Survey and border patrol teams work from forest clearings and tracks where no runway, catapult or net can be set up. They need a fixed-wing reconnaissance drone that takes off and lands vertically, then cruises on its wing for half a working day. It sends back day and night pictures and the distance to what it sees. It must look all round without having to unwind, and from above the horizon to straight down.

Two people carry the drone, and it travels in an ordinary van, so it must come apart into sections that pass between the wheel arches. It stands on grass or gravel and flies in light rain. While people handle it, one switch on the aircraft must make every propeller dead.

It is a mid-priced product: cost matters, but a lost aircraft costs more than a dear part. The maker is a small airframe workshop. It has no composite lay-up shop, and the volume does not pay for hardened moulds.

| Item | Target or limit |
|---|---|
| Volume | 60 a year |
| Span, assembled | at most 3.5 m |
| Length over everything | at most 2.2 m |
| Width of any section in the van | at most 1.35 m |
| Take-off mass | at most 30 kg |
| Flight time at 90 km/h | at least 4 h |
| Hovering, in all, per flight | at least 4 min |
| View | endless all round; from 15° above the horizon to straight down |
| Air temperature | -10 to 45 °C |

## Design

**Lifting like a helicopter, staying up like a glider**

I plan for 26 kg at take-off, 22.4 kg dry and 3.6 kg of fuel, so that growth stays under 30 kg. That is 255 N.

A plain multirotor loses first. At 30 kg, four 533 mm rotors draw about 6.2 kW. Four hours take 25 kWh, or 150 kg of lithium packs at 165 Wh/kg. Tilting the lift rotors forward loses on pitch: 180 mm at 7,000 rpm advances at 21 m/s, below the 25 m/s of cruise. So four electric rotors only lift, and a separate pusher only cruises.

For cruise I assume a lift-to-drag ratio of 8: 32 N, 0.8 kW in the air and 1.3 kW at the shaft. On batteries, four hours need 5.2 kWh, or 32 kg. A petrol engine that also drives a 0.35 kW generator burns about 1.65 × 0.4 = 0.66 kg/h, so 2.6 kg does it. I buy a 50 cc engine of 3.4 kW with a starter-generator. The pusher's 300 mm pitch gives 30 m/s at 6,000 rpm.

The camera wants the nose, so the engine goes behind the pod, and the tail has to straddle its propeller. Two booms at ±545 mm carry both the tail and the lift rotors. The rotors turn at the wing's height, so they must miss it in plan: the front discs clear the leading edge by 118 mm, the rear ones the trailing edge by 33 mm. The pusher passes 31 mm from the rear discs in plan.

The wing has 0.77 m², which needs a lift coefficient of 255 / (383 × 0.77) = 0.87 in cruise. The tailplane's 0.144 m² sits 0.94 m behind the balance point, a tail volume of about 0.66, and fits the length limit. The wing could part at the pod, but then the heavy rotor leads would be unplugged for every trip. I part it just outboard of the booms instead.

**What the rotors ask of motors and tubes**

Each rotor hovers on 64 N. The ideal power is 0.69 kW; at 65% that is 1.06 kW, or 1.9 N·m at 5,400 rpm. The direct-drive motors are rated at 2.1 N·m and peak at 3.2, which gives 107 N each, 1.68 times the weight in all. Electrically, hover takes 5 kW: 113 A from two six-cell packs of 12 Ah in series.

The boom spar is a bought carbon tube, 25 mm square with a 1.5 mm wall. Full thrust bends it by 107 N × 407 mm = 43.5 N·m at the front wing post. With the post's holes and the round corners taken out, that is about 65 MPa. The wing spar, 24 × 24 × 1.8 mm, sees about 99 MPa from full rotor thrust. In a 3 g gust it sees about 220 MPa, without help from the skins. The aluminium joiners of the outer panels see about 125 MPa at their screw holes in the same gust.

The drone lands on two rolled 7075 arches. The rear one carries 71% of the weight, 2.5 times the front one's share. I make it 8 mm thick against 6 mm: (8/6)³ is 2.4, so both spread nearly alike and the aircraft stands level. A 3 g landing puts 273 N on each rear foot and about 220 MPa at the bolt holes.

**Skins without a lay-up shop**

At 60 a year, formed sheet and printed nylon need only cheap tools or none. Wing and tail skins are 0.5 mm ASA, formed and bonded to routed foam, which keeps them from buckling. They part along the chord line. The pod is two 1.4 mm polycarbonate halves with 1.5° of draft; the boom shells have 3°. Shapes with hollows or hinge seats (winglets, fins, control surfaces) are sintered in PA12, with holes to let the powder out. Frames are laser-cut birch plywood with tabs, so they locate themselves. Aluminium goes where bolts, bearings or motors bear.

Nylon and carbon grow differently. An aileron or elevator is therefore located by its middle hinge tab alone. From there the longest run is 278 mm; over 30 K it changes by 0.8 mm, and the ends have 2 mm.

At 33 m/s an aileron needs about 0.3 × 670 Pa × 0.027 m² × 0.057 m = 0.3 N·m. The servos give 1 N·m steadily and 2 at peak, through arms and horns of equal length. Elevators, rudders and throttle use the same servo.

**A camera that never unwinds**

Pan turns on two 6803 bearings, with a slip ring above the hollow shaft. Tilt turns on a 6800 in each arm. Both are direct drives: gears would add backlash to a long lens. A 0.33 kg head that is 5 mm out of balance needs 0.016 N·m, and the tilt motor gives 0.05. Pan gives 0.1 N·m and has little but inertia to move. Four silicone mounts of 3.5 N/mm under 0.9 kg make 20 Hz, far below the rotors' 90 Hz. The turret comes off on four screws and one plug.

**Petrol beside 44 volts**

The 5.2 litre tank sits near the balance point, so burning fuel hardly moves it. Its bay is walled off, drained and aired. All leads cross it in a duct that the wing closes on a gasket; only the fuel probe's 5 V lead enters. Hoses are 3 × 5 mm, and the filler is on the left, away from the silencer.

The packs feed bus bars through a 250 A fuse and a 300 A contactor. Each boom has a 100 A fuse and a 10 mm² pair. The arming switch opens both the contactor and the ignition supply.

**Putting it together, and getting back in**

Frames, floor, fans and power plate are built first, and the pod halves close over them. Arches, engine, tank and duct follow, then turret and avionics. The centre wing is bolted down and its feeders are bolted to the boom fuses and the minus bar through the hatch. Booms, tail and outer panels come next, then packs and hatch. In the field, two M5 screws free each outer panel and one thumb screw frees each side of the tail. The packs lift out through the hatch, and each hinge wire draws out by a slotted screw at the skin.

**Check against the brief**

- Volume: met in method; no part needs a hardened mould.
- Span: met, 3.10 m of 3.5 m.
- Length: met, 1.97 m of 2.2 m, with the air-data probe.
- Section width: met, 1.21 m of 1.35 m over the wing's dowels, but only with the lift rotors' blades turned along the booms.
- Take-off mass: met by estimate, to be weighed. Counted with leads and hoses, the dry mass comes nearer 22.9 kg. I therefore fill to 3.1 kg to hold 26 kg; a brimmed tank makes about 27 kg, against the limit of 30 kg.
- Flight time: to be tested. 3.1 / 0.66 gives 4.7 h, but the burn is an estimate.
- Hover: to be tested. 12 Ah × 0.8 / 113 A gives 5.1 min with warm packs; at -10 °C they give less.
- View: missed toward the rear. The travel is there, endless pan, 20° up and 100° down, but looking aft the belly hides what lies 15° above the horizon, and the landing arches and the pusher cross the picture. At that height the outer wings too get in the way, from about 25° aft of abeam. Clearing the belly would hang the tilt axis about 180 mm below it, the head nearly on the ground. Question to the buyer: may the aircraft turn instead?
- Temperature and rain: to be tested.
- Grass and gravel: missed on soft turf. Each rear foot puts 0.71 × 255 / 2 = 91 N on a 6 × 10 mm sole, 1.5 MPa, and sinks in. Broader feet must be drawn.
- Carrying by two: met by estimate, 26 / 2 = 13 kg each, where NIOSH allows one person 23 kg at best.
- Pictures and distance: zoom camera, thermal camera and range finder are drawn; the radio's reach is to be tested.
- One switch: missed. In plan it lies about 190 mm from the front right rotor's disc, so it is reached from ahead of the nose. It must move to a wing tip, over 0.6 m from any disc. The wing is 21 mm thick there, and this switch reaches 23 mm in behind its panel. A flatter switch, longer leads and more poles at the panel's joint, where all seven are taken, have to be worked out. A welded contactor would keep the lift rotors live; the autopilot sees that from its auxiliary contact. The same switch must therefore open a second contactor in series, which costs weight, and room that must still be found.
- Cost: not costed; bought units and workshop hours must be priced before release.

Some weak spots stay open; two need a rule of use. Hover uses 90% of the motors' rated torque, and at 30 kg it would exceed it; past 26 × 2.1 / 1.9 = 28.7 kg stronger motors must go in. Losing one lift rotor in hover loses the aircraft, and can drop it on someone, so the crew must keep everyone 30 m off, a usual least distance for drones, and never nearer than it hovers high. The handbook must say so, and the ground station must let the aircraft take off only once the crew has confirmed it; neither exists yet. Twin rotors under the booms would hang in the camera's view to the side, and with motors and controllers add at least 2.6 kg, which leaves 5.1 × (26 / 28.6)^1.5 = 4.4 min of hover with warm packs. The buyer has yet to say whether outliving a dead motor is worth that. If the wing section reaches a lift coefficient of 1.2, it stalls near 21 m/s, so the rotors must carry until then. The pusher clears the ground by only 71 mm. On gravel it would throw stones, so the autopilot must be set to start the engine only in the hover, from 5 m up, and to stop it before the aircraft sinks below that to land, which costs hover time. Whether it starts and pulls soon enough from cold, at -10 °C, must be tested; if it fails to, the aircraft lands again. The balance depends on the packs sitting as far forward as the hatch allows. The spars need a static load test before flight.

Still missing from the model that follows:

- Holding up release: switch position, second contactor, broader feet.
- Holding it up as well: the buyer's answers on the rear view and on twin rotors.

design.py (build123d, millimetres) builds the pieces and their assembly, and ends with product, the parts list, where each made piece names the folder of its shop programs. Its other words: bodies: what moves as one, the first standing still; joins: how the copies of a body hold; joints: a tree, each at 0 in the pose drawn; stops: copies that meet at the end of a range; loops: pins that close a linkage; cables: drawn only; order: each copy with the way it comes from, and how far; show: about six seconds of the product at work; carries: the load of its use; yearly: how many are made in a year; spec: the ratings, loads, sizes and flows of such a product; drives: what moves each axis; balances: it walks, flies, swims or balances. Part 1 of 6:

FILE: design.py
"""Hybrid VTOL observation drone. x: toward the left wing tip, y: aft from the nose, z: up from the floor."""
import math
from functools import cache
from itertools import accumulate

from build123d import *


GLUE, BUTT, TUBE_FIT = 0.1, 0.16, 0.2  # bond lines: on a true face, on the edge or the outside of a formed skin, and in a drawn tube, whose bore holds 0.15
DRAFT, EDGE_BREAK = 1.5, 0.3  # cut edges of metal that a hand meets are tumbled, or chamfered by this much
PLY, THICK_PLY, RIB = 4, 6, 3  # birch plywood

# Pod: y, half width, belly, top, widest line, fullness above and below it
POD_ROWS = [
    (0, 9, 275, 293, 284, 2.0, 2.0),
    (8, 25, 263, 309, 285, 2.1, 2.1),
    (30, 46, 253, 335, 290, 2.2, 2.3),
    (70, 67, 246, 364, 297, 2.2, 2.6),
    (150, 88, 241, 398, 308, 2.3, 3.0),
    (250, 100, 239, 422, 316, 2.4, 3.3),
    (350, 104, 239, 435, 320, 2.6, 3.5),
    (450, 105, 239, 440, 322, 3.0, 3.5),
    (570, 105, 239, 442, 326, 4.0, 3.5),
    (700, 105, 239, 440, 328, 4.5, 3.5),
    (870, 99, 242, 434, 330, 4.5, 3.5),
]
POD_END, POD_WALL, NOSE_Z = 840, 1.4, 284
SEAM_Z, SEAM_Y, SEAM_R, SEAM_GAP = 334, 435, 20, 0.5
HATCH_SCREW_Y, HATCH_SCREW_Z, BOW_W, BOW_X = 343, 325, 14, 94
SADDLE_R, SADDLE_AHEAD, SADDLE_GAP, FAIRING_END = 10, 3.5, 1, 580
PANEL_Y, PANEL_Z, PANEL_L, PANEL_H, PANEL_R, PANEL_X = 315, 281, 116, 22, 4, -84
PANEL_PARTS = (356, 326, 299, 272)  # y of button, charge socket, service socket, arming switch
BUSH_D, PANEL_WALL, PANEL_DEPTH = 12, 2.5, 16.5  # M12 x 1 on all four; how far button and sockets reach in
TOGGLE, TOGGLE_LUGS = (22, 14, 17), 6  # the arming switch's body behind the panel
MAST_Y, MAST_D, MAST_H, MAST_HOLE = 505, 28, 206, 18
MAST_PAD, MAST_PAD_Z, PITOT_STEM, NOSE_LAND = (60, 48), 432, 14, 2
PITOT_HOLE, PITOT_TUBE, PITOT_TUBE_L, PITOT_L = 12, 8, 204, 272
BEACON_Y, LAMP_STEM = 464, 10
FUEL_PANEL, FUEL_PANEL_AT, FUEL_PORT_D = (22, 22), (94, 808, 325), 8  # the filler is on the left, away from the exhaust
VENT_AT, VENT_HOLE, VENT_BUSH, VENT_SPOUT = (36, 817), 14, 11, 26  # the tank's vent and overflow ends under the belly
CLEAT_Y, CLEAT_Z, CLEAT, CLEAT_SLOPE = 802, (385, 280), (11, 8), 2.7  # screws in both flanks, which tie the skin to the firewall
INLETS, OUTLETS, VENT_W = (17, 22, (66, 78, 90)), (24, 36, (478, 490, 502)), 7  # air slots in the belly: x, length, y
BAY_SLOTS = (32, 36, (556, 568, 778, 790))  # they air and drain the tank's bay
DRAIN_D, BELLY_DRAIN, FLOOR_DRAINS, BELLY_STRIP, BELLY_STRIPS = 9, (20, 716), (550, 815), (24, 140, 1), (305, 632)
SILL_Z, SILL_END, SHELF_Y, GASKET = 329.5, 430, (60, 112), (4, 3)  # the hatch's sill, rim and gasket
OPENING = [(0, 44), (20, 50), (36, 72), (52, 104), (68, 165), (80, 260), (85, 350), (86, SILL_END + 4)]
HOOK_Y, HOOK_W, HOOK_REACH = 53, 20, 5  # the hatch slides aft until its hook lies under the shelf

# Frames and what they carry
FLOOR_Z, FLOOR_FRONT = 254, 104
FLOOR_TOP = FLOOR_Z + PLY
NOSE_FRAME_Y, HATCH_FRAME_Y, TANK_FRAME_Y, FIREWALL_Y, FIREWALL = 204, 432, 534, 828, 8  # front faces
TAB_W, TAB_X = 20, 36
RAIL_X, RAIL_W, RAIL_Z, RAIL_TOP, RAIL_WALL, RAIL_PITCH = 70, 20, 396, 408, 2, 10
SHIELD = 0.5
FIREWALL_BACK = FIREWALL_Y + FIREWALL + SHIELD
KEEL_HALF, FRONT_KEEL, TEE_HOLE = 52, 340, 6.9
NUT_PLATE, FAN_PLATE, TEE_NUT, FAN, FAN_PITCH, FAN_BORE = (16, 5), (11, 4), (17, 1.2, 6.5, 8), (40, 10), 32, 37.4  # tee nut: flange, its thickness, barrel, height
TRAY_HALF, TRAY_Y, TRAY_SCREWS = 67, (211, 221, 430), ((47, 226), (-47, 226), (62, 422), (-62, 422))
TRAY_TOP = FLOOR_TOP + RIB
DECK_Z, DECK_EDGE, DECK_POSTS = 306, ((63, 164), (70, 215), (78, 375)), ((56, 171), (-56, 171), (72, 368), (-72, 368))
DECK_TOP = DECK_Z + PLY
PACK, PACK_Y, PACK_X, PACK_STOP = (61, 184, 71), 272, 31, (96, 14)
MAIN_D, FEEDER_D, BRANCH_D, HOSE_D = 10.5, 7, 4.5, 5  # leads of 25, 10 and 4 mm2 in silicone; petrol hose 3 x 5
WING_LOOM, SMALL_LOOM, COMPASS_LEAD = 6, 4.5, 2.6  # twelve and seven cores of 1.3, and four of 0.9, in their sleeves
BARB = (3.2, 3.8, 7, 2)  # for that hose: stem, crest, length, bore
PACK_PLUG, PACK_PLUG_Z, PACK_POLES, PACK_SOCKET = (20, 36, 22), 348, 18, (16, 32, 8)
TANK, TANK_R, TANK_WALL, TANK_NECK, TANK_PAD = (178, 246, 131), 18, 2, (28, 8, 31), (50, 20, 4)  # neck: across, long, above the middle
TANK_Y = TANK_FRAME_Y + THICK_PLY + TANK_PAD[2] + TANK[1] / 2
TANK_PADS, TANK_PAD_X, CHOCK_Z = (570, 650, 768), 44, 292
FUEL_LINE, CARB_BARB_X, VALVE, VALVE_AT = (-28, 386.5), -8, (11, 10), (56, 812, 386)  # x and z of the feed; roll-over valve: across, high
STOPPER, STOPPER_BARBS = (34, 14, 10), {"feed": 135, "vent": 0, "filler": -45}  # its cap: across, long, plane of the barbs; their angles above the left
PROBE_AT, PROBE_D, PROBE_HEAD, PROBE_HOLE, PROBE_BUSH = (-38, 762), 8, (22, 9), 12, (16, 1.5, 6)  # fuel level; its bush: flange, that one's thickness, neck
STRAP_W, STRAP = 20, 1
TANK_STRAPS, PACK_STRAPS, STRAP_WINDOW = (600, 696), (232, 320), (12, 34, 32)  # finger windows beside a bridge: x from, to, length
POWER_PLATE, POWER_PLATE_Z, POWER_PLATE_SCREWS = (140, 126, 2), 334, ((63, 330), (-63, 330), (63, 388), (-63, 388))
BUS_W, BUS, BUS_POST, BUS_Z, BUS_X, MAIN_LUG_X = 14, 3, 16, (361, 391), (46, 26), (-26, 0)  # plus, minus
CABLE_LUG, MAIN_LUG = (5, 9, 13, 16), (6, 13, 14, 18)  # screw, barrel, its reach and its length
FUSE, FUSE_AT, CONTACTOR, CONTACTOR_AT = (56, 24, 26), (44, 452), (52, 30, 46), (-44, 454)
BRANCH_FUSES, BRANCH_FUSES_Y, BUS_FUSES_Z = (56, 14, 16), 422, 337
GENERATOR_BOX, GENERATOR_Z, IGNITION, IGNITION_AT, IGNITION_EARS = (115, 50, 20), 297, (28, 63, 22), (83, 335), 76
NOSE_FANS, BAY_FANS = ((47, 282), (-47, 282)), ((24, 490), (-24, 490))
OVER_TANK, ENGINE_LEADS = 404, {"generator": (-5, 4), "ignition": (1, 2.5), "throttle": (6.5, 4)}  # x and size of each lead in the duct
WING_LEADS = {"plus": (BUS_X[0], FEEDER_D, -15), "aerial": (40, 2, -9), "loom": (35, WING_LOOM, -3.5), "minus": (BUS_X[1], FEEDER_D, 5), "compass": (19.5, COMPASS_LEAD, 12)}  # and y in the wing
DUCT_EDGE, DUCT_Z, DUCT_WALL, DUCT_RIM = ((51, TANK_FRAME_Y), (51, 708), (19, 740), (19, FIREWALL_Y + FIREWALL)), 395, 1, 2
WING_GAP, SEAL_HALF, COMB, COMB_SLIT, LEAD_WINDOW = 2, 88, 6, 0.5, (92, 70, 669)  # under the wing: room for its gasket; the opening for its leads, wide, long and y
AUTOPILOT, RADIO, VIDEO, AUTOPILOT_Y, AVIONICS_Y, AVIONICS_X = (44, 94, 30), (44, 80, 18), (20, 76, 40), 261, 272, 25  # the encoder stands on edge; x of the inner faces
RECEIVER, RECEIVER_Y, AIRSPEED, AIRSPEED_Y = (50, 50, 15), 87, (26, 20, 12), 98
BOARD, BOARD_Y, BOARD_POST, BOARD_HOLES, HEADER_H = (134, 100, 1.6), 364, 8, (126, 92), 7
HEADERS = {"radio": (54, -45), "fans": (45, -45), "beacon": (36, -45), "autopilot": (25.5, -45), "signals": (2, -45), "video": (-20, -45), "arming": (-34, -44), "button": (-49, -45),
           "supply": (-57, 14), "left wing": (42, 45), "throttle": (19, 45), "ignition": (6, 45), "contactor": (-11.5, 44), "right wing": (-39.5, 45)}

# Landing arches
ARCH_Y, TRACK, ARCH_TOP, ARCH_R, ARCH_W, ARCH_FOOT, FRONT_ARCH = (398, 744), 600, 238, 192, 28, 22, 6
ARCH = 8
ARCH_BOLTS, GEAR_BLOCK, ARCH_BLEND, SOLE = (-39, -13, 13, 39), (100, 36), 95, 2  # under the belly an arch widens round its bolts

# Wing
WING_Y, WING_Z, CHORD, TIP_CHORD, CENTRE_HALF, PANEL_SPAN, DROOP = 535, 421, 300, 190, 595, 845, 0.8
THICK, CAMBER, SKIN, JOINT_GAP = 0.11, 0.02, 0.5, 0.6
TRAIL, WING_TRAIL = 1.0, 0.6  # trailing edges: sintered, and where the wing's skins are glued land on land
# Winglet: out, up, cant, leading edge, chord
WINGLET_ROWS = [(0, 0, 0, 0, 190), (24, 1, 6, 0, 187), (46, 6, 22, 6, 179), (63, 17, 44, 38, 146), (75, 35, 60, 82, 106), (91, 72, 65, 127, 67), (106, 109, 65, 167, 36)]
SPIGOT, WINGLET_WALL = 15, 1
SPAR_Y, SPAR_Z, SPAR, SPAR_WALL, SPAR_R = 85, 4.5, 24, 1.8, 3  # from the leading edge
CENTRE_SPAR_Z = SPAR_Z - 0.15  # the joiners slide in with 0.4 of play, and their screws draw them up against its top wall
JOINER, JOINER_WALL, JOINER_IN, JOINER_OUT, JOINER_R = 20, 2.3, 170, 220, 400
NOSE_L, NOSE_TAPER, NOSE_SHANK = 6, 3, 10  # the tapered ends of joiners and tail stubs, which find their sockets
OUTER_SPAR, OUTER_SPAR_WALL, OUTER_SPAR_SPAN = 15, 1, (120, 700)
LOCK_X, LOCK_PLUG = (513, 572), 24
CORE_GAP, CORE_END, CORE_R, LANE, LANE_TOP, GROOVE, GROOVE_TOP = 1.5, 0.82, 4.2, 40, 8, 10, 9  # foam cores and their cable ways
CORE_WINDOWS, CORE_WEB, CORE_BAY = ((12, 40), (46, 68), (103, 121), (133, 161), (173, 203), (209, 239)), 6, 115
CABLE_Y, DOWEL_Y, DOWEL_D, DOWEL_L = 147, 205, 6, 20
SIGNAL_D, SIGNAL_FLAT, SIGNAL_FLANGE = 10, 4, (13, 1.5)  # connectors of wing and tail: a flat clocks them and a flange seats them
HARDPOINT, WING_BOLTS, WING_BOLT_SEATS = 16, (22, 255), (431.5, 427)
WING_BUSH, WING_BUSH_TOPS, WING_BOLT_BORE = 12, (425, 420), 11
HARDPOINT_WINDOWS, HARDPOINT_FLANGE = ((32, 69), (192, 240)), 2.5
AILERON_SPAN, AILERON_HINGE, AILERON_LINK = (310, 790), 0.75, 575
LAMP_AT, LAMP_FOOT = (823, 40), (13, 34, -10)  # the foot: its half axes, and its middle from the stem
LAMP_PAD, LAMP_PAD_SQUEEZE = 1.1, 0.45  # foam tape beds the flat foot on the curved skin
COMPASS, COMPASS_AT = (26, 20, 8), (738, SPAR_Y)  # one in each outer panel, 0.8 m from the nearest heavy current

# Control surfaces and their linkages
HINGE_WIRE, HINGE_PLAY, HINGE_GAP, END_GAP, WEB_GAP, SHELL = 2.5, 0.3, 5, 1, 10, 0.8
HINGE_FIT, HINGE_BUSH = 0.03, (4, 3)  # horns, tabs and bushes are reamed to the wire; a bush, across and long
HINGE_TAB, TAB_NECK, TAB_H, TAB_CHEEK = 4, 5, 8, 4.5
TAB_SLOTS, SURFACE_GAP = (8, 5, 8), 2  # the middle tab alone locates an aileron or elevator; the outer slots and the gap at each end let the nylon grow and shrink
WIRE_SCREW, WIRE_PILOT, WIRE_WAY = (4.5, 6), 4.1, 3.2  # each hinge wire is locked in a slotted screw at the skin, which draws it out again
WIRE_MOUTH = (4, 30)  # under the winglet the screw's bore opens into a groove: its start from the screw and its length
WIRE_POINT, FUNNEL = 0.8, (4.5, 3)  # its point finds a funnel at the end of each long chamber: radius and length
LINK, LINK_SLOPE, HORN, HORN_T, BALL_W = 60, 3, 20, 4, 6
SERVO, SERVO_AXIS, SERVO_TOP = (36, 15, 33), 8, -10  # long, thick, high
SERVO_LUGS, LUG = ((-28, 32), (-47, 12)), 2.5
BAY, BAY_SEAT, BAY_R = (-53, 5, -12.5, 39), -8, 4  # along the hinge from, to; along the chord from, to
COVER_SCREWS, COVER, BLISTER_H = ((-48, -7.5), (-48, 34), (-12, 34)), 1.5, 19

# Booms and lift rotors
BOOM_X, BOOM_Z, BOOM_TOP, BOOM_HALF, BOOM_WALL, BOOM_DRAFT, BOOM_R = 545, 358, 400, 24, 1, 3, 4
ROTOR_Y, BULGE_R, FLARE, TAIL_FLARE, BOOM_END, BOOM_END_HALF = (150, 1135), 50, 10, 25, 1235, 20
BOOM_SPAR, BOOM_SPAR_WALL, TAIL_SPAR_END = 25, 1.5, 1560
STUB_TIP = TAIL_SPAR_END - 1  # a stub stops short of the bottom of its socket, so that the lock screw still goes in when the nylon is cold
BOOM_SPAR_Z = BOOM_Z + BOOM_WALL + GLUE + BOOM_SPAR / 2
MOUNT = BOOM_SPAR - 2 * BOOM_SPAR_WALL - 2 * TUBE_FIT  # height of the motor mounts and width of their plugs
MOUNT_R, MOUNT_WALL, MOUNT_FLOOR, MOUNT_HALF, MOUNT_REACH, MOUNT_PLUG, MOUNT_STUB = 43.5, 2, 3, 18, 164, 40, 90
MOUNT_NECK, MOUNT_EDGE, TUB_FLANKS, TUB_H, TUB_Y = 5, 0.8, (13, 24), 30, (-50, 112)  # the rear mount's straight, high flanks carry the tail past the motor
MOTOR_Z = BOOM_SPAR_Z - MOUNT / 2 + MOUNT_FLOOR
MOTOR_D, MOTOR_H, MOTOR_PCD, HUB_H, PROP_BOLTS = 80, 38, 32, 9.5, 20  # four M4 on a 32 circle; two M4, 20 apart
ESC, ESC_Y, ESC_SCREWS = (28, 64, 33), 122, 48
HEAT_SINK, SINK_BASE, SINK_FINS = (26, 76, 7), 1.5, (5.5, 9, 12.5)  # its fins stand out under the boom
RIVET_Y, RIVET, RIVET_HOLE = (330, 373, 402), (3.2, 8, 6.4, 1.2), 3.3  # they keep the shell from peeling off the front of the spar: shank, length, head, its height
ESC_BAY, ESC_BAY_W, LEDGE, LEDGE_LAP = (49, 230), 38, (43, 12, 5), 4  # a cover over each controller and its plugs lies on two ledges
PHASE_PLUG, PHASE_PLUG_Y, SUPPLY_PLUG, SUPPLY_PLUG_Y, SUPPLY_POLES = (22, 28, 8), 64, (21, 42, 10), 197, 11  # MR60 and XT90, mated
PLUG, PLUG_NOSE, PLUG_GAP, SOCKET_H = (26, 72, 15), (18, 52, 15), 0.5, 28  # blind-mate connector of a boom, whose 6 mm pins engage by 15
PLUG_SCREWS, SOCKET_SCREWS, SOCKET_THREAD, SOCKET_FLOOR, PLUG_SEAT = ((16.7, 24), (-16.7, -24)), 63, 8.5, 6, (42, 60, 9)
PLUG_Z = BOOM_SPAR_Z + BOOM_SPAR / 2 + GLUE + 1
SOCKET_TOP = PLUG_Z + PLUG[2] + PLUG_GAP + SOCKET_H
ROTOR_D, ROTOR_PITCH, ROTOR_HUB = 533, 180, 7
PYLON_RAMP, PYLON_TOP, PYLON_END, PYLON_GAP, PYLON_WALL = (400, 470), 413, 858, 0.4, 1.2
POST_D, POST_SHANK, POST_WASHER = 14, 10, (6.4, 18, 1.6)
AERIAL_Y, GUARD_Y, GUARD_H = 538, (441, 528), 26

# Tail
FIN_LEAN, TAIL_Z, CORNER_R, TAIL_Y, TAIL_CHORD, TAIL_THICK, TAIL_HALF, TAIL_SKIN = 10, 617, 25, 1545, 150, 0.12, 470, 0.5
FIN_ROOT, VENTRAL = (1475, 223, 0.105), (-68, 1515, 183, 0.07)  # leading edge, chord, thickness
ELEVATOR_HINGE, ELEVATOR_LINK = 105, 245
TAIL_SPAR_Y, TAIL_SPAR, TAIL_NOSE_ROD, TAIL_CORE, TAIL_CORE_Y = 25, 14, 3, 150, (33, 82)
RUDDER_Y, RUDDER_SPAN, RUDDER_LINK, RUDDER_R = 1642, (26, 204), 44, 6.3
TAIL_BOOM, TAIL_BOOM_END, TAIL_LOCK_Y, TAIL_MOUTH = (36, 32), 1470, 1315, 2

# Engine
CRANK_Z, PUSHER_Y, PUSHER_D, PUSHER_PITCH, PUSHER_HUB, PUSHER_TURN = 325, 1070, 508, 300, 18, 6
BUFFER, BUFFER_STUD, BUFFER_AT, ENGINE_PLATE, ENGINE_BOLTS = (20, 15), 18, (56, 44), 5, 64
ENGINE_Y = FIREWALL_BACK + BUFFER[1] + ENGINE_PLATE
BRACKET_X, BRACKET_SCREWS, BRACKET_FOOT = (40, 64), ((56, 313), (56, 337)), 7  # of the throttle's servo
CYLINDER_Y, CARB_Y, THROTTLE_AT = 995, 925, (86, 925, 385)
SILENCER, SILENCER_AT = (46, 110), (-94, 868, 282)

# Camera turret
PAN_Y, TILT_Z, TURRET_D, TURRET_HOLE, COLLAR_Z, COLLAR_H, COLLAR_FLOOR = 152, 178, 86, 92, 226, 20, 3
ARM_X, ARM_HALF, ARM_SCREWS, CUP_D, CUP_L = 27, 28, (33, 11), 38, 19.5
HEAD_R, HEAD_FRONT, HEAD_HALF, CHEEK = 44, 32, 23, 3
TRUNNION_SEAT, TRUNNION_BORE, TRUNNION_ENDS, CUP_STACK = 12, 5, (43.5, 36), 9.3
CAP_RING, CAP_GROOVE = (30.5, 1), (-1.9, -0.6)  # an O-ring holds and seals each cap, which a thumb pushes in
HEAD_SCREWS = ((-22, 29), (36, 8), (14, -34))
MAIN_LENS, SMALL_LENS = (0, 6, 42, 48), (12, -32, 16, 20)  # x, z, barrel, bezel
PAN_BEARING, TILT_BEARING = (17, 26, 5), (10, 19, 5)  # 6803, 6800
PAN_MOTOR, TILT_MOTOR = (40, 25.5, 17, 8, 3.6), (32, 20, 10, 5, 2.4)  # outside, gap, bore, stack, end winding
PAN_LOW, PAN_STACK, PAN_TOP, PAN_D, PAN_PCD, PAN_FLANGE, PAN_FLANGE_PCD = 236, 247, 265, 52, 46, 34, 27
PAN_ABUTMENT, PAN_NUT = 19.4, (23, 4, 0.8)  # what bears on the inner ring of a 6803 is no wider; the nut: across, high, relief
DAMPER, DAMPER_THREAD, DAMPER_AT, TURRET_PLATE, SLIP_POST, SLIP_AT = (15, 15), 4, 32, 3, 15, 23
PAN_READER, TURRET_PLUG, PAN_FITTINGS, LENS_L, CAMERA_BODY = (11, 12, 7), (9, 12, 18), 21.5, 16, 30
TILT_RANGE, STOP_R, STOP_PIN, STOP_SLOT = (-20, 100), 24, (3, 8), (3.6, 3.5)  # a pin in each cheek runs in a slot of its arm
LEAD_BUSH, PAN_BUSH, AERIAL_HOLE = (3, 4, 2.5), 6, 6
TURRET_PLATE_Z = FLOOR_TOP + DAMPER[1]

# Screws: head across and high. Those in metal threads are set with thread locker; thumb screws have a nylon patch.
CAP_HEADS = {2: (3.8, 2), 2.5: (4.5, 2.5), 3: (5.5, 3), 4: (7, 4), 5: (8.5, 5)}
BUTTON_HEADS = {3: (5.7, 1.65), 4: (7.6, 2.2), 5: (9.5, 2.75), 6: (10.5, 3.3)}
WASHERS = {4: (4.3, 9, 0.8), 5: (5.3, 10, 1), 6: (6.4, 12, 1.6)}  # bore, outside, thick
LOCK_NUTS = {6: (10, 5.2, 7)}  # across flats, height of the hexagon and over the ring
CLEAR = {2: 2.4, 2.2: 2.6, 2.5: 2.9, 3: 3.4, 4: 4.5, 5: 5.5, 6: 6.6}
LOW = (Align.CENTER, Align.CENTER, Align.MIN)
HIGH = (Align.CENTER, Align.CENTER, Align.MAX)


# ---------------------------------------------------------------- Lines of the airframe

def sin(angle):
    return math.sin(math.radians(angle))


def cos(angle):
    return math.cos(math.radians(angle))


def tan(angle):
    return math.tan(math.radians(angle))


def frame(origin, x_dir=(1, 0, 0), z_dir=(0, 0, 1)):
    return Plane(origin, x_dir, z_dir).location


def facing(origin, z_dir):
    return Plane(origin, z_dir=z_dir).location


def spot(place, x=0, y=0, z=0):
    return (place * Location((x, y, z))).position


def way(place, x=0, y=0, z=0):
    return spot(place, x, y, z) - place.position


def other(v):
    """The same point or direction on the right side."""
    v = Vector(v)
    return Vector(-v.X, v.Y, v.Z)


def twin(place, flip="x"):
    """The place on the right side of a piece that is symmetric, or mirrored, along its own axis flip."""
    return frame(other(place.position), other(way(place, x=1)) * (-1 if flip == "x" else 1), other(way(place, z=1)) * (-1 if flip == "z" else 1))


def both(*places, flip="x"):
    return [*places, *(twin(place, flip) for place in places)]


def mirrored(left):
    with BuildPart() as right:
        add(left.mirror(Plane.YZ))
    return right.part


def spline(points, tangents=None):
    return Edge.make_spline([Vector(p) for p in points], tangents, parameters=list(range(len(points))), scale=False)


def lines(*points):
    return [Edge.make_line(a, b) for a, b in zip(points, points[1:])]


def root(f, low, high):
    """Where f changes its sign between low and high."""
    for _ in range(40):
        mid = (low + high) / 2
        low, high = (mid, high) if (f(mid) > 0) == (f(low) > 0) else (low, mid)
    return mid


def fair(knots, values, s):
    """A curve through the values that never overshoots them."""
    rates = [(b - a) / (v - u) for a, b, u, v in zip(values, values[1:], knots, knots[1:])]
    slopes = [rates[0], *(2 * p * q / (p + q) if p * q > 0 else 0 for p, q in zip(rates, rates[1:])), rates[-1]]
    k = min(sum(s >= knot for knot in knots) - 1, len(rates) - 1)
    h = knots[k + 1] - knots[k]
    t = (s - knots[k]) / h
    return (1 + 2 * t) * (1 - t) ** 2 * values[k] + t * (1 - t) ** 2 * h * slopes[k] + t * t * (3 - 2 * t) * values[k + 1] + t * t * (t - 1) * h * slopes[k + 1]


def pod_line(column, y):
    """One column of POD_ROWS at y, on a fair curve that rounds the nose."""
    return fair([math.sqrt(row[0] + 1) for row in POD_ROWS], [row[column] for row in POD_ROWS], math.sqrt(y + 1))


@cache
def pod_row(y, wall):
    """The row at y, drawn in by what the pod's taper adds to a wall."""
    def inset(column, sign):
        return sign * (wall + min(sign * pod_line(column, max(y + wall * sin(a), 0)) - wall * cos(a) for a in range(-90, 91, 5)))
    return inset(1, 1), inset(2, -1), inset(3, 1), pod_line(4, y), pod_line(5, y), pod_line(6, y)


def pod_point(y, angle, wall=0):
    """x, z on the left side at y, wall under the skin; angle runs from 90 at the top to -90 at the belly."""
    half, belly, top, mid, full_top, full_belly = pod_row(y, wall)

    def skin(a):
        high, n = (top - mid, full_top) if a > 0 else (mid - belly, full_belly)
        r = (cos(a) ** n + abs(sin(a)) ** n) ** (-1 / n)
        x = half * r * cos(a)
        return Vector(x, mid + (high - x * tan(DRAFT)) * r * sin(a))
    along = (skin(min(angle + 0.1, 90)) - skin(max(angle - 0.1, -90))).normalized()
    p = skin(angle) + Vector(-along.Y, along.X) * wall
    return p.X if abs(angle) < 90 else 0, p.Y


def pod_half_width(y, z, wall=0):
    return pod_point(y, root(lambda a: pod_point(y, a, wall)[1] - z, -90, 90), wall)[0]


def pod_outline(y, wall=0):
    return [pod_point(y, 90 - 7.5 * k, wall) for k in range(25)]


def pod_section(y, wall, half, past):
    left = [(x, y, z) for x, z in pod_outline(y, wall)]
    top, belly = Vector(left[0]), Vector(left[-1])
    if not half:
        return Wire([spline(left), spline([other(p) for p in left[::-1]])])
    return Wire([spline(left), *(lines(belly, belly + (-past, 0, -past * tan(DRAFT) * 2), top + (-past, 0, past * tan(DRAFT) * 2), top) if past else lines(belly, top))])


@cache
def pod_body(wall=0, half=False, past=0):
    """The pod's outer body, or the room inside it, run on past its end; half: the left side, which reaches past the middle by past."""
    end = POD_ROWS[-1][0] - 5 + wall
    stations = [wall + ((1 + k * (math.sqrt(end - wall + 1) - 1) / 30) ** 2 - 1) for k in range(31)]
    return Solid.make_loft([pod_section(y, wall, half, past) for y in stations])


def frame_face(y, thick, gap=GLUE):
    """The largest flat frame, in x and z, that fits inside the pod from y to y + thick."""
    left = [min(a, b, key=lambda p: math.hypot(p[0], p[1] - SEAM_Z)) for a, b in zip(pod_outline(y, POD_WALL + gap), pod_outline(y + thick, POD_WALL + gap))]
    return Face(Wire([spline(left), spline([other(p) for p in left[::-1]])]))


def foil_point(s, chord, wall=0, thick=THICK, camber=CAMBER, trail=WING_TRAIL):
    """A point of a NACA four-digit section, wall under its skin; s is 1 at the trailing edge above, 0 at the nose and -1 below."""
    def skin(s):
        u = s * s
        half = 5 * thick * chord * (0.2969 * abs(s) - 0.126 * u - 0.3516 * u ** 2 + 0.2843 * u ** 3 - 0.1036 * u ** 4) + u * trail / 2
        return Vector(u * chord, camber * chord * (1 - ((u - 0.4) / (0.4 if u < 0.4 else 0.6)) ** 2) + math.copysign(half, s))
    along = (skin(s + 1e-4) - skin(s - 1e-4)).normalized()
    p = skin(s) + Vector(along.Y, -along.X) * wall
    return p.X, p.Y


def foil_height(y, side, chord, wall=0, **kind):
    return foil_point(side * math.sqrt(y / chord), chord, wall, **kind)[1]


def foil_wire(chord, wall=0, end=None, **kind):
    """The whole section in the xy plane. With a wall it stops where 2 mm are left; end cuts it off at that distance from the nose."""
    last = root(lambda s: foil_point(s, chord, wall, **kind)[1] - foil_point(-s, chord, wall, **kind)[1] - 2, 0.6, 1) if wall else 1
    last = min(last, math.sqrt(end / chord)) if end else last
    points = [foil_point(last * k / 14, chord, wall, **kind) for k in range(14, -15, -1)]
    return Wire([spline(points), *lines(points[-1], points[0])])


def skin_line(chord, wall, side, last, **kind):
    return [foil_point(side * last * k / 20, chord, wall, **kind) for k in range(21)]


def skin_wire(x, chord, wall, side, end=None, **kind):
    """One skin across the span at x: from the parting at the nose to the trailing edge's land, or to end."""
    last = math.sqrt(end / chord) if end else root(lambda s: foil_point(side * s, chord, wall, **kind)[1], 0.7, 1)
    outer = [(x, y, z) for y, z in skin_line(chord, 0, side, last if end else 1, **kind)]
    inner = [(x, y, z) for y, z in skin_line(chord, wall, side, last, **kind)]
    rear = [] if end else [(x, chord, 0)]
    return Wire([spline(outer), *lines(outer[-1], *rear, inner[-1]), spline(inner[::-1]), *lines(inner[0], outer[0])])


def chord_at(span):
    return CHORD + (TIP_CHORD - CHORD) * span / PANEL_SPAN


def wing_bottom(y):
    return WING_Z + foil_height(y - WING_Y, -1, CHORD)


def saddle_face(gap):
    """The wing's seat in the pod, in y and z: down ahead of the wing, round its nose and along its underside."""
    front = WING_Y - SADDLE_AHEAD - gap
    under = lambda s, off: Vector(foil_point(s, CHORD, -gap + off)) + (WING_Y, WING_Z)
    seat = [under(-0.16 - 0.84 * k / 14, 0) for k in range(15)]
    slope = spline(seat).tangent_at(0)
    corner = seat[0] + slope * (front - seat[0].X) / slope.X
    side = Face(Wire([spline(seat), *lines(seat[-1], seat[-1] + (40, 0), seat[-1] + (40, 50), corner + (0, 50), corner, seat[0])]))
    return side.fillet_2d(SADDLE_R + 0.5, [side.vertices().sort_by_distance(corner)[0]])


def hatch_face(gap):
    """The hatch's side of the seam, in y and z."""
    with BuildSketch() as side:
        with Locations((SEAM_Y - gap, SEAM_Z + gap)):
            RectangleRounded(SEAM_Y + 100, 200, SEAM_R - gap, align=(Align.MAX, Align.MIN))
    return side.sketch


def boom_face(inset=0, end=BOOM_END):
    """A boom from above: a beam that flares round both motors."""
    r, half, tail = BULGE_R - inset, BOOM_HALF - inset, BOOM_END_HALF - inset
    with BuildSketch() as plan:
        for y, side, angle, width in ((ROTOR_Y[0], 1, FLARE, half), (ROTOR_Y[1], -1, FLARE, half), (ROTOR_Y[1], 1, TAIL_FLARE, tail)):
            near, far = y + side * r * sin(angle), y + side * (r * sin(angle) + (r * cos(angle) - width) / tan(angle))
            Polygon(*[(r * cos(angle), near), (width, far), (-width, far), (-r * cos(angle), near)][::side], align=None)
        with Locations(*[(0, y) for y in ROTOR_Y]):
            Circle(r)
        with Locations((0, ROTOR_Y[0])):
            Rectangle(2 * half, ROTOR_Y[1] - ROTOR_Y[0], align=(Align.CENTER, Align.MIN))
        with Locations((0, ROTOR_Y[1])):
            Rectangle(2 * tail, end - ROTOR_Y[1], align=(Align.CENTER, Align.MIN))
        fillet([v for v in plan.vertices() if abs(abs(v.X) - half) < 0.01 and v.Y < ROTOR_Y[1]], 300 + inset)
        fillet([v for v in plan.vertices() if abs(abs(v.X) - tail) < 0.01 and ROTOR_Y[1] < v.Y < end - 1], 50 + inset)
    return plan.sketch


def boom_body(wall=0, past=0):
    """The boom's shell or its room, drafted toward its floor; it runs on past the open end and, by past, above the rim."""
    rim = BOOM_TOP - BOOM_WALL - GLUE + past
    with BuildPart() as body:
        extrude(Plane.XY.offset(rim) * boom_face(wall - past * tan(BOOM_DRAFT), BOOM_END + 20 + 5 * wall), rim - BOOM_Z - wall, dir=(0, 0, -1), taper=BOOM_DRAFT)
        fillet(body.edges().group_by(Axis.Z)[0].sort_by(Axis.Y)[:-1], BOOM_R - wall)
    return body.part


# Frames of the left side. A hinge frame has x along the hinge, y aft, and the horn toward -z.
WING = Location((0, WING_Y, WING_Z))
PANEL = Location((CENTRE_HALF + JOINT_GAP, WING_Y, WING_Z)) * Rotation(0, DROOP, 0)
FIN = frame((BOOM_X, 0, BOOM_SPAR_Z), (-sin(FIN_LEAN), 0, cos(FIN_LEAN)), (-cos(FIN_LEAN), 0, -sin(FIN_LEAN)))  # x up the fin, z inboard
FIN_H = (TAIL_Z - CORNER_R * (1 - sin(FIN_LEAN)) - BOOM_SPAR_Z) / cos(FIN_LEAN)
CORNER_X = BOOM_X - FIN_H * sin(FIN_LEAN) - CORNER_R * cos(FIN_LEAN)
TAIL = Location((0, TAIL_Y, TAIL_Z))
TAIL_FOIL = dict(thick=TAIL_THICK, camber=0, trail=TRAIL)


def hinge_point(span):
    y = AILERON_HINGE * chord_at(span)
    return Vector(span, y, sum(foil_height(y, side, chord_at(span)) for side in (1, -1)) / 2)


AILERON_WAY = (hinge_point(PANEL_SPAN) - hinge_point(0)).normalized()
AILERON_IN_PANEL = frame(hinge_point(AILERON_LINK), AILERON_WAY, AILERON_WAY.cross(Vector(0, 1, 0)))
AILERON_ENDS = [(span - AILERON_LINK) / AILERON_WAY.X for span in AILERON_SPAN]
AILERON_TABS = (AILERON_ENDS[0] + 20, 12, AILERON_ENDS[1] - 20)
AILERON = PANEL * AILERON_IN_PANEL
ELEVATOR = TAIL * Location((ELEVATOR_LINK, ELEVATOR_HINGE, 0))
ELEVATOR_ENDS = (SURFACE_GAP - ELEVATOR_LINK, TAIL_HALF - SURFACE_GAP - ELEVATOR_LINK)
ELEVATOR_TABS = (ELEVATOR_ENDS[0] + 20, 12, ELEVATOR_ENDS[1] - 20)
RUDDER = FIN * Location((RUDDER_LINK, RUDDER_Y, 0)) * Rotation(0, 180, 0)
RUDDER_ENDS = (RUDDER_LINK - RUDDER_SPAN[1], RUDDER_LINK - RUDDER_SPAN[0])
# A surface turns on its horn, beside the middle tab, and on a bush at each outer tab; a rudder's wire lies in two bushes of its fin
AILERON_BUSHES, ELEVATOR_BUSHES = ([x + wide / 2 for x, wide in zip(tabs[::2], TAB_SLOTS[::2])] for tabs in (AILERON_TABS, ELEVATOR_TABS))
RUDDER_BUSHES, FIN_BUSHES = RUDDER_ENDS[:1], (RUDDER_ENDS[0] - END_GAP - HINGE_BUSH[1], RUDDER_ENDS[1] + END_GAP)
# Along each hinge: the blind end of the wire's hole, and the slotted face of its screw
AILERON_WIRE = (AILERON_ENDS[0] + 2, (PANEL_SPAN + 25 - AILERON_LINK) / AILERON_WAY.X)
ELEVATOR_WIRE = (ELEVATOR_ENDS[0] + 2, TAIL_HALF + 25 - ELEVATOR_LINK)
RUDDER_WIRE = (RUDDER_ENDS[0] - 7, RUDDER_LINK - VENTRAL[0] - 0.5)
BAY_IN_HINGE = Location((0, -LINK * cos(LINK_SLOPE), -LINK * sin(LINK_SLOPE)))
DIAGONAL = Location((0, 0, 0), (0, -48, 0))  # long sintered pieces lean across the powder bed


def across_bed(straight):
    with BuildPart() as piece:
        with Locations(DIAGONAL):
            add(straight)
    return piece.part


def bay_face(grow=0):
    """A servo bay's outline in its own frame."""
    with BuildSketch() as bay:
        with Locations(((BAY[0] + BAY[1]) / 2, (BAY[2] + BAY[3]) / 2)):
            RectangleRounded(BAY[1] - BAY[0] + 2 * grow, BAY[3] - BAY[2] + 2 * grow, BAY_R + grow)
    return bay.sketch


def flat(place):
    """The same place seen from above: turned about z only."""
    along = way(place, x=1)
    return frame((place.position.X, place.position.Y, 0), (along.X, along.Y, 0))


# ---------------------------------------------------------------- Pod

def flank(side, y, z, wall=0):
    """The place on the pod's side, wall under its skin: z points out and x aft."""
    at = lambda y, z: Vector(side * pod_half_width(y, z), y, z)
    along = at(y + 5, z) - at(y - 5, z)
    return frame(at(y, z), along, along.cross(at(y, z + 1) - at(y, z - 1)) * side) * Location((0, 0, -wall))


def pod_holes(side):
    """Drilled holes of a pod half: mouth, direction, diameter."""
    holes = [((0, -1, NOSE_Z), (0, 1, 0), PITOT_HOLE), ((0, MAST_Y, 450), (0, 0, -1), MAST_HOLE), ((0, BEACON_Y, 230), (0, 0, 1), LAMP_STEM),
             ((side * 112, HATCH_SCREW_Y, HATCH_SCREW_Z), (-side, 0, 0), CLEAR[4])]
    holes += [(place.position, way(place, z=-1), CLEAR[4]) for place in (flank(side, CLEAT_Y, z, -5) for z in CLEAT_Z)]
    drains = feet(FUSE, FUSE_AT) + feet(CONTACTOR, CONTACTOR_AT) + [BELLY_DRAIN]  # the first four are also the way to screws
    holes += [((*VENT_AT, 230), (0, 0, 1), VENT_HOLE)] * (side > 0)
    return holes + [((x, y, 230), (0, 0, 1), DRAIN_D) for x, y in drains if x * side > 0]


def belly_cutouts():
    with BuildSketch() as cutouts:
        with Locations((0, PAN_Y)):
            Circle(TURRET_HOLE / 2)
        with Locations(*[(0, y) for y in ARCH_Y]):
            RectangleRounded(GEAR_BLOCK[0] + 1, GEAR_BLOCK[1] + 1, 5)
        for x, long, ys in (INLETS, OUTLETS, BAY_SLOTS):
            with Locations(*[(s * x, y) for s in (1, -1) for y in ys]):
                SlotOverall(long, VENT_W)
    return cutouts.sketch


def panel_window(side, grow=0):
    """The service panel's recess on the right, or the fuel panel's on the left, in the plane of its floor."""
    (x, y, z), size = ((PANEL_X, PANEL_Y, PANEL_Z), (PANEL_L, PANEL_H)) if side < 0 else (FUEL_PANEL_AT, FUEL_PANEL)
    with BuildSketch(Plane.YZ.offset(x)) as window:
        with Locations((y, z)):
            RectangleRounded(size[0] + 2 * grow, size[1] + 2 * grow, PANEL_R + grow)
    return window.sketch


@cache
def pod_shell():
    with BuildPart() as shell:
        add(pod_body(0, True, 3))
        split(bisect_by=Plane.YZ.offset(BUTT / 2))
        split(bisect_by=Plane.XZ.offset(-POD_END))
        add(pod_body(POD_WALL, True, 3), mode=Mode.SUBTRACT)
        extrude(Plane.YZ.offset(-10) * hatch_face(0), 130, dir=(1, 0, 0), mode=Mode.SUBTRACT)
        extrude(Plane.YZ.offset(-10) * saddle_face(SADDLE_GAP), 130, dir=(1, 0, 0), mode=Mode.SUBTRACT)
        extrude(Plane.XY.offset(ARCH_TOP - 10) * belly_cutouts(), 35, mode=Mode.SUBTRACT)
    return shell.part


def pod_half(side):
    with BuildPart() as half:
        add(pod_shell() if side > 0 else pod_shell().mirror(Plane.YZ))
        for mouth, along, d in pod_holes(side):
            with Locations(facing(mouth, along)):
                Cylinder(d / 2, 25, align=LOW, mode=Mode.SUBTRACT)
        extrude(panel_window(side), 30, dir=(side, 0, 0), mode=Mode.SUBTRACT)
    return half.part


def make_left_pod_half():
    return pod_half(1)


def make_right_pod_half():
    return pod_half(-1)


def make_hatch():
    with BuildPart() as hatch:
        add(pod_body(0, True))
        add(pod_body(POD_WALL, True, 3), mode=Mode.SUBTRACT)
        extrude(Plane.YZ.offset(-10) * hatch_face(SEAM_GAP), 130, dir=(1, 0, 0), mode=Mode.INTERSECT)
        mirror(about=Plane.YZ)
    return hatch.part


def make_wing_fairing():
    """Carries the pod's back over the wing's nose."""
    with BuildPart() as fairing:
        extrude(Plane.YZ.offset(-120) * saddle_face(0), 240, dir=(1, 0, 0))
        with Locations((0, FAIRING_END, WING_Z - 3)):
            Box(260, 100, 50, align=(Align.CENTER, Align.MAX, Align.MIN), mode=Mode.INTERSECT)
        add(pod_body(), mode=Mode.INTERSECT)
        nose = [foil_point(k / 20, CHORD, -BUTT) for k in range(12, -13, -1)]
        extrude(WING * Plane.YZ.offset(-130).location * Face(Wire([spline(nose), *lines(nose[-1], nose[0])])), 260, dir=(1, 0, 0), mode=Mode.SUBTRACT)
        edge = [(pod_half_width(WING_Y + y, WING_Z + foil_height(y, 1, CHORD) + 1), WING_Y + y) for y in (3, 8, 15, 25, 35, FAIRING_END - WING_Y + 1)]
        feather = Face(Wire([spline(edge), *lines(edge[-1], (120, edge[-1][1]), (120, edge[0][1]), edge[0])]))
        extrude([feather, feather.mirror(Plane.YZ)], 500, dir=(0, 0, 1), mode=Mode.SUBTRACT)
        for side in (1, -1):
            with Locations((side * RAIL_X, WING_Y + WING_BOLTS[0], WING_Z)):
                Cylinder(WING_BOLT_BORE / 2 + 0.5, 40, align=LOW, mode=Mode.SUBTRACT)
    return fairing.part


def arch_line(thick):
    """Flat top, leg and developed length of an arch along its middle."""
    top, leg = TRACK - 2 * ARCH_R - thick, ARCH_TOP - thick - ARCH_R - SOLE
    return top, leg, top + 2 * leg + math.pi * (ARCH_R + thick / 2)


def landing_arch(thick):
    top, leg, _ = arch_line(thick)
    wide, block = GEAR_BLOCK[1] / 2, GEAR_BLOCK[0] / 2
    with BuildPart() as arch:
        with BuildSketch(Plane.XZ):
            with Locations((0, ARCH_TOP)):
                RectangleRounded(TRACK + thick, 4 * ARCH_TOP, ARCH_R + thick, align=(Align.CENTER, Align.MAX))
            with Locations((0, ARCH_TOP - thick)):
                RectangleRounded(TRACK - thick, 4 * ARCH_TOP, ARCH_R, align=(Align.CENTER, Align.MAX), mode=Mode.SUBTRACT)
        extrude(amount=ARCH_W / 2, both=True)
        with BuildSketch(Plane.YZ.shift_origin((0, 0, SOLE))) as side:
            Polygon((ARCH_FOOT / 2, 0), (ARCH_W / 2, leg), (ARCH_W, leg), (ARCH_W, 2 * ARCH_TOP), (-ARCH_W, 2 * ARCH_TOP), (-ARCH_W, leg), (-ARCH_W / 2, leg), (-ARCH_FOOT / 2, 0), align=None)
            fillet(side.vertices().group_by(Axis.Y)[0], 6)
        extrude(amount=TRACK, both=True, mode=Mode.INTERSECT)
        with BuildSketch(Plane.XY.offset(ARCH_TOP)):
            half = [(ARCH_BLEND, ARCH_W / 2), (block, wide), (-block, wide), (-ARCH_BLEND, ARCH_W / 2)]
            Polygon(*half, *[(-x, -y) for x, y in half], align=None)
        extrude(amount=-thick)
        with Locations(*[(x, 0, ARCH_TOP) for x in ARCH_BOLTS]):
            Hole(CLEAR[5] / 2)
    return arch.part


def make_arch():
    return landing_arch(ARCH)


def make_front_arch():
    return landing_arch(FRONT_ARCH)


# ---------------------------------------------------------------- Wing

HARDPOINTS = (-BOOM_X, -RAIL_X, RAIL_X, BOOM_X)


def parting(side):
    """Where an upper or lower skin ends, half a bond line from the chord."""
    return Plane((0, 0, side * BUTT / 2), z_dir=(0, 0, side))


def lead_window():
    """Where the wing's leads come down into the pod's duct."""
    wide, long, y = LEAD_WINDOW
    with BuildSketch() as window:
        with Locations((0, y - WING_Y)):
            RectangleRounded(wide, long, 6)
    return window.sketch


def centre_cutouts(side):
    with BuildSketch() as cutouts:
        with Locations(*[(x, y) for x in HARDPOINTS for y in WING_BOLTS]):
            Circle((WING_BOLT_BORE if side > 0 else WING_BUSH) / 2 + 2 * GLUE)
        if side > 0:
            with Locations(*[(s * x, SPAR_Y) for x in LOCK_X for s in (1, -1)]):
                Circle(6)
        else:
            with Locations((BOOM_X, CABLE_Y), (-BOOM_X, CABLE_Y)):
                RectangleRounded(PLUG[0] + 1, PLUG[1] + 1, 3)
            add(lead_window())
    return cutouts.sketch


def centre_skin(side):
    with BuildPart() as skin:
        extrude(Face(skin_wire(-CENTRE_HALF, CHORD, SKIN, side)), 2 * CENTRE_HALF, dir=(1, 0, 0))
        extrude(centre_cutouts(side), 40, both=True, mode=Mode.SUBTRACT)
        split(bisect_by=parting(side))
    return skin.part


def make_centre_upper_skin():
    return centre_skin(1)


def make_centre_lower_skin():
    return centre_skin(-1)


def aileron_notch():
    with BuildSketch() as notch:
        with Locations(flat(AILERON_IN_PANEL) * Location((AILERON_ENDS[0] - SURFACE_GAP, -HINGE_GAP))):
            RectangleRounded(AILERON_ENDS[1] - AILERON_ENDS[0] + 2 * SURFACE_GAP, 120, 2.2, align=Align.MIN)
    return notch.sketch

def panel_cutouts():
    with BuildSketch() as cutouts:
        add(flat(AILERON_IN_PANEL * BAY_IN_HINGE) * bay_face(2 * GLUE))
        with Locations(LAMP_AT):
            Circle(LAMP_STEM / 2)
        with Locations(COMPASS_AT):
            RectangleRounded(COMPASS[0] + 4 * GLUE, COMPASS[1] + 4 * GLUE, 2.2)
    return cutouts.sketch


def panel_skin(side):
    with BuildPart() as skin:
        add(Solid.make_loft([skin_wire(span, chord_at(span), SKIN, side) for span in (0, PANEL_SPAN)], ruled=True))
        extrude(aileron_notch(), 40, both=True, mode=Mode.SUBTRACT)
        split(bisect_by=parting(side))
        if side < 0:
            extrude(panel_cutouts(), 40, both=True, mode=Mode.SUBTRACT)
    return skin.part


def make_left_upper_skin():
    return panel_skin(1)


def make_left_lower_skin():
    return panel_skin(-1)


def make_right_upper_skin():
    return mirrored(panel_skin(1))


def make_right_lower_skin():
    return mirrored(panel_skin(-1))


def across(x, y=0, z=0, cant=0):
    """The plane of a section across the span: its x runs aft and its y up."""
    return frame((x, y, z), (0, 1, 0), (cos(cant), 0, sin(cant)))


def wire_way(place, wire, start):
    """The way of a hinge wire from start out through the skin, with the pilot hole in which its screw cuts a thread."""
    with BuildPart() as bore:
        for x, d in ((start, WIRE_WAY), (wire[1] - WIRE_SCREW[1] - 1, WIRE_PILOT), (wire[1], WIRE_SCREW[0] + 0.5)):
            with Locations(place * across(x)):
                Cylinder(d / 2, wire[1] + 50 - x, align=LOW)
    return bore.part


@cache
def make_left_winglet():
    knots = [0, *accumulate(math.dist(a[:2], b[:2]) for a, b in zip(WINGLET_ROWS, WINGLET_ROWS[1:]))]
    rows = [[fair(knots, column, knots[-1] * k / 18) for column in zip(*WINGLET_ROWS)] for k in range(19)]
    sections, mouth = [(across(PANEL_SPAN + GLUE + out, nose, up, cant), chord) for out, up, cant, nose, chord in rows], PANEL_SPAN - SPIGOT
    corners = [side * s for side in (1, -1) for s in (0.845, 0.7, 0.55, 0.42, 0.3, 0.2)[::side]]
    room = [(across(mouth - 1), TIP_CHORD, SKIN + GLUE + WINGLET_WALL), (*sections[0], SKIN + GLUE + WINGLET_WALL), *((*section, WINGLET_WALL) for section in sections[1:13])]
    with BuildPart() as winglet:
        add(Solid.make_loft([place * foil_wire(chord, trail=TRAIL) for place, chord in sections]))
        extrude(across(mouth) * Face(foil_wire(TIP_CHORD, SKIN + GLUE)), SPIGOT + 1, dir=(1, 0, 0))
        add(Solid.make_loft([place * Wire.make_polygon([foil_point(s, chord, wall) for s in corners]) for place, chord, wall in room], ruled=True), mode=Mode.SUBTRACT)
        add(wire_way(AILERON_IN_PANEL, AILERON_WIRE, AILERON_ENDS[1]), mode=Mode.SUBTRACT)
        with Locations(AILERON_IN_PANEL * Location((AILERON_WIRE[1] + WIRE_MOUTH[0], 0, 0))):
            Box(WIRE_MOUTH[1], WIRE_SCREW[0], 10, align=(Align.MIN, Align.CENTER, Align.MAX), mode=Mode.SUBTRACT)
    return winglet.part


def make_right_winglet():
    return mirrored(make_left_winglet())


# ---------------------------------------------------------------- Control surfaces

def surface_wire(x, r, length, drop, wall=0):
    """A control surface across its hinge: a round nose of radius r, and straight flanks to a trailing edge that lies drop lower."""
    taper = math.degrees(math.asin((r - TRAIL / 2) / length))
    end, edge = (length - (wall + 0.4) / sin(taper), TRAIL / 2 + 0.4) if wall else (length, TRAIL / 2)
    nose = [((r - wall) * sin(taper), (r - wall) * cos(taper)), (wall - r, 0), ((r - wall) * sin(taper), (wall - r) * cos(taper))]
    turned = across(x) * Rotation(0, 0, -math.degrees(math.atan2(drop, length)))
    return turned * Wire([Edge.make_three_point_arc(*nose), *lines(nose[2], (end, -edge), (end, edge), nose[0])])


def horn_face():
    """The horn round the hinge wire, in y and z."""
    with BuildSketch() as horn:
        with BuildLine():
            FilletPolyline((-3.5, 3), (16, 2), (16, -3), (8, -8), (4.5, -HORN - 4.5), (-4.5, -HORN - 4.5), (-4.5, -17), (-0.5, -12), (-0.5, -8), (-3.5, -2.5), radius=2, close=True)
        make_face()
    return horn.sketch


def control_surface(ends, shapes, tabs, bushes, wire):
    """A hollow surface between its ends; shapes gives (r, length, drop) at both. It is solid at each hinge tab and at the horn."""
    def body(a, b, wall=0):
        at = lambda x: [p + (q - p) * (x - ends[0]) / (ends[1] - ends[0]) for p, q in zip(*shapes)]
        return Solid.make_loft([surface_wire(x, *at(x), wall) for x in (a, b)], ruled=True)
    horn, slots = -BALL_W / 2 - HORN_T / 2, list(zip(tabs, TAB_SLOTS))
    blocks = sorted([(ends[0], ends[0] + 4), (ends[1] - 4, ends[1]), (horn - 5, horn + 5), *((x - wide / 2 - TAB_CHEEK, x + wide / 2 + TAB_CHEEK) for x, wide in slots)])
    chambers, bore = [(a, b) for (_, a), (b, _) in zip(blocks, blocks[1:])], (HINGE_WIRE + HINGE_PLAY) / 2
    funnels = [a for a, b in chambers if b - a > 20]
    with BuildPart() as surface:
        add(body(*ends))
        for a, b in chambers:
            add(body(a + FUNNEL[1] * (a in funnels), b, SHELL), mode=Mode.SUBTRACT)
        with BuildSketch(Plane.YZ.offset(wire[0])):
            Circle(bore)
        extrude(amount=wire[1] - wire[0], mode=Mode.SUBTRACT)
        with Locations(*map(across, funnels)):
            Cone(bore, *FUNNEL, align=LOW, mode=Mode.SUBTRACT)
        with Locations(across(ends[1])):
            Cone(bore, bore + 1, 1, align=HIGH, mode=Mode.SUBTRACT)
        with Locations(*map(across, bushes)):
            Cylinder(HINGE_BUSH[0] / 2 + GLUE / 2, HINGE_BUSH[1], align=LOW, mode=Mode.SUBTRACT)
        for end, into in ((ends[0] - 1, horn - 7), (ends[1] + 1, horn + 7)):  # lets the powder out
            with Locations(across(end, 11, -0.5)):
                Cylinder(2.1, abs(into - end), align=LOW if into > end else HIGH, mode=Mode.SUBTRACT)
        for x, wide in slots:
            with Locations((x, TAB_H / 2 + 1, 0)):
                Box(wide, 30, 30, align=(Align.CENTER, Align.MAX, Align.CENTER), mode=Mode.SUBTRACT)
        with BuildSketch(Plane.YZ.offset(horn)):
            Polygon((-12, 3 + GLUE), (-12, -12), (16 + GLUE, -12), (16 + GLUE, 2 + GLUE), (-3.5, 3 + GLUE), align=None)
        extrude(amount=HORN_T / 2 + GLUE, both=True, mode=Mode.SUBTRACT)
    return surface.part


@cache
def make_left_aileron():
    shapes = []
    for span in AILERON_SPAN:
        chord, hinge = chord_at(span), hinge_point(span)
        shapes.append((foil_height(hinge.Y, 1, chord) - hinge.Z, (chord - hinge.Y) * AILERON_WAY.X, hinge.Z))
    return across_bed(control_surface(AILERON_ENDS, shapes, AILERON_TABS, AILERON_BUSHES, AILERON_WIRE))


def make_right_aileron():
    return mirrored(make_left_aileron())


@cache
def make_left_elevator():
    shape = (foil_height(ELEVATOR_HINGE, 1, TAIL_CHORD, **TAIL_FOIL), TAIL_CHORD - ELEVATOR_HINGE, 0)
    return across_bed(control_surface(ELEVATOR_ENDS, [shape, shape], ELEVATOR_TABS, ELEVATOR_BUSHES, ELEVATOR_WIRE))


def make_right_elevator():
    return mirrored(make_left_elevator())


@cache
def make_left_rudder():
    trailing = lambda h: FIN_ROOT[0] + FIN_ROOT[1] + (TAIL_Y + TAIL_CHORD - FIN_ROOT[0] - FIN_ROOT[1]) * h / FIN_H
    return control_surface(RUDDER_ENDS, [(RUDDER_R, trailing(h) - RUDDER_Y, 0) for h in RUDDER_SPAN], (), RUDDER_BUSHES, RUDDER_WIRE)


def make_right_rudder():
    return mirrored(make_left_rudder())


# ---------------------------------------------------------------- Booms

MOTOR_HOLES = [(MOTOR_PCD / 2 * cos(a), MOTOR_PCD / 2 * sin(a)) for a in (45, 135, 225, 315)]
ESC_HOLES = [(0, ESC_Y + s * ESC_SCREWS / 2) for s in (-1, 1)]
MOUNT_PLACES = [Location((0, ROTOR_Y[0], 0)), Location((0, ROTOR_Y[1], 0)) * Rotation(0, 0, 180)]
POSTS, RIVETS = [(0, WING_Y + y) for y in WING_BOLTS], [(0, y) for y in RIVET_Y]
LEDGES = [(0, y + s * (LEDGE[1] / 2 - LEDGE_LAP + 2)) for y, s in zip(ESC_BAY, (1, -1))]  # places of the covers' screws


def boom_cutouts():
    with BuildSketch() as cutouts:
        with Locations(*MOUNT_PLACES):
            Circle(7)  # lets the motor's air and the rain out
            with Locations(*MOTOR_HOLES):
                Circle(4.5)
        with Locations(*POSTS):
            Circle(POST_WASHER[1] / 2 + 0.5)
        with Locations((0, AERIAL_Y)):
            Circle(AERIAL_HOLE / 2)
        with Locations(*RIVETS):
            Circle(RIVET_HOLE / 2)
    return cutouts.sketch


def sink_windows():
    with BuildSketch() as windows:
        with Locations(*[place * Location((0, ESC_Y)) for place in MOUNT_PLACES]):
            RectangleRounded(HEAT_SINK[0] + 2, HEAT_SINK[1] + 2, 2.2)
    return windows.sketch


def make_boom_shell():
    with BuildPart() as shell:
        add(boom_body())
        add(boom_body(BOOM_WALL, 2), mode=Mode.SUBTRACT)
        split(bisect_by=Plane.XZ.offset(-BOOM_END))
        extrude(Plane.XY.offset(BOOM_Z - 1) * (boom_cutouts() + sink_windows()), 4, mode=Mode.SUBTRACT)
    return shell.part


def controller_bay(inset=0):
    with BuildSketch() as bay:
        with Locations((0, sum(ESC_BAY) / 2)):
            RectangleRounded(ESC_BAY_W - 2 * inset, ESC_BAY[1] - ESC_BAY[0] - 2 * inset, 5 - inset)
    return bay.sketch


def make_boom_deck():
    with BuildPart() as deck:
        with BuildSketch():
            add(boom_face())
            with Locations(*MOUNT_PLACES):
                Circle(MOTOR_D / 2 + 2, mode=Mode.SUBTRACT)
                add(controller_bay(), mode=Mode.SUBTRACT)
            with Locations(*POSTS):
                Circle(POST_D / 2 + 0.2, mode=Mode.SUBTRACT)
            with Locations((0, WING_Y + CABLE_Y)):
                RectangleRounded(PLUG_SEAT[0] - 1, 176, 4, mode=Mode.SUBTRACT)
        extrude(amount=BOOM_WALL)
    return deck.part


def make_controller_cover():
    """Lies flush in the deck; the controller's fins breathe through its window."""
    with BuildPart() as cover:
        with BuildSketch():
            add(controller_bay(0.25))
            with Locations((0, ESC_Y)):
                RectangleRounded(ESC[0] + 2, ESC[1] + 2, 2, mode=Mode.SUBTRACT)
            with Locations(*LEDGES):
                Circle(CLEAR[2.2] / 2, mode=Mode.SUBTRACT)
        extrude(amount=BOOM_WALL)
        with Locations(*[(s * (ESC_BAY_W / 2 - 2), sum(ESC_BAY) / 2) for s in (1, -1)]):
            Box(1.2, ESC_BAY[1] - ESC_BAY[0] - 2 * LEDGE[1], 4, align=HIGH)
    return cover.part


def make_cover_ledge():
    """Is bonded under the deck across an end of the opening, which lies toward y; its screw is at the origin."""
    wide, long, high = LEDGE
    with BuildPart() as ledge:
        with Locations((0, -2)):
            Box(wide, long, 1.5, align=HIGH)
        Cylinder(3, high, align=HIGH)
        Hole(1.7 / 2)
    return ledge.part


def make_plug_seat():
    """Straddles the boom's spar, and takes the pull of the wing's connector."""
    wide, long, high = PLUG_SEAT
    with BuildPart() as seat:
        Box(BOOM_SPAR + 3, long, high, align=HIGH)
        with Locations(*[(0, y) for _, y in PLUG_SCREWS]):
            Box(wide, long - 2 * PLUG_SCREWS[0][1], high, align=HIGH)
        with Locations((0, 0, BOOM_SPAR_Z - PLUG_Z)):
            Box(BOOM_SPAR + 2 * GLUE, long, BOOM_SPAR + 2 * GLUE, mode=Mode.SUBTRACT)
        with Locations(*PLUG_SCREWS):
            Hole(4 / 2)
    return seat.part
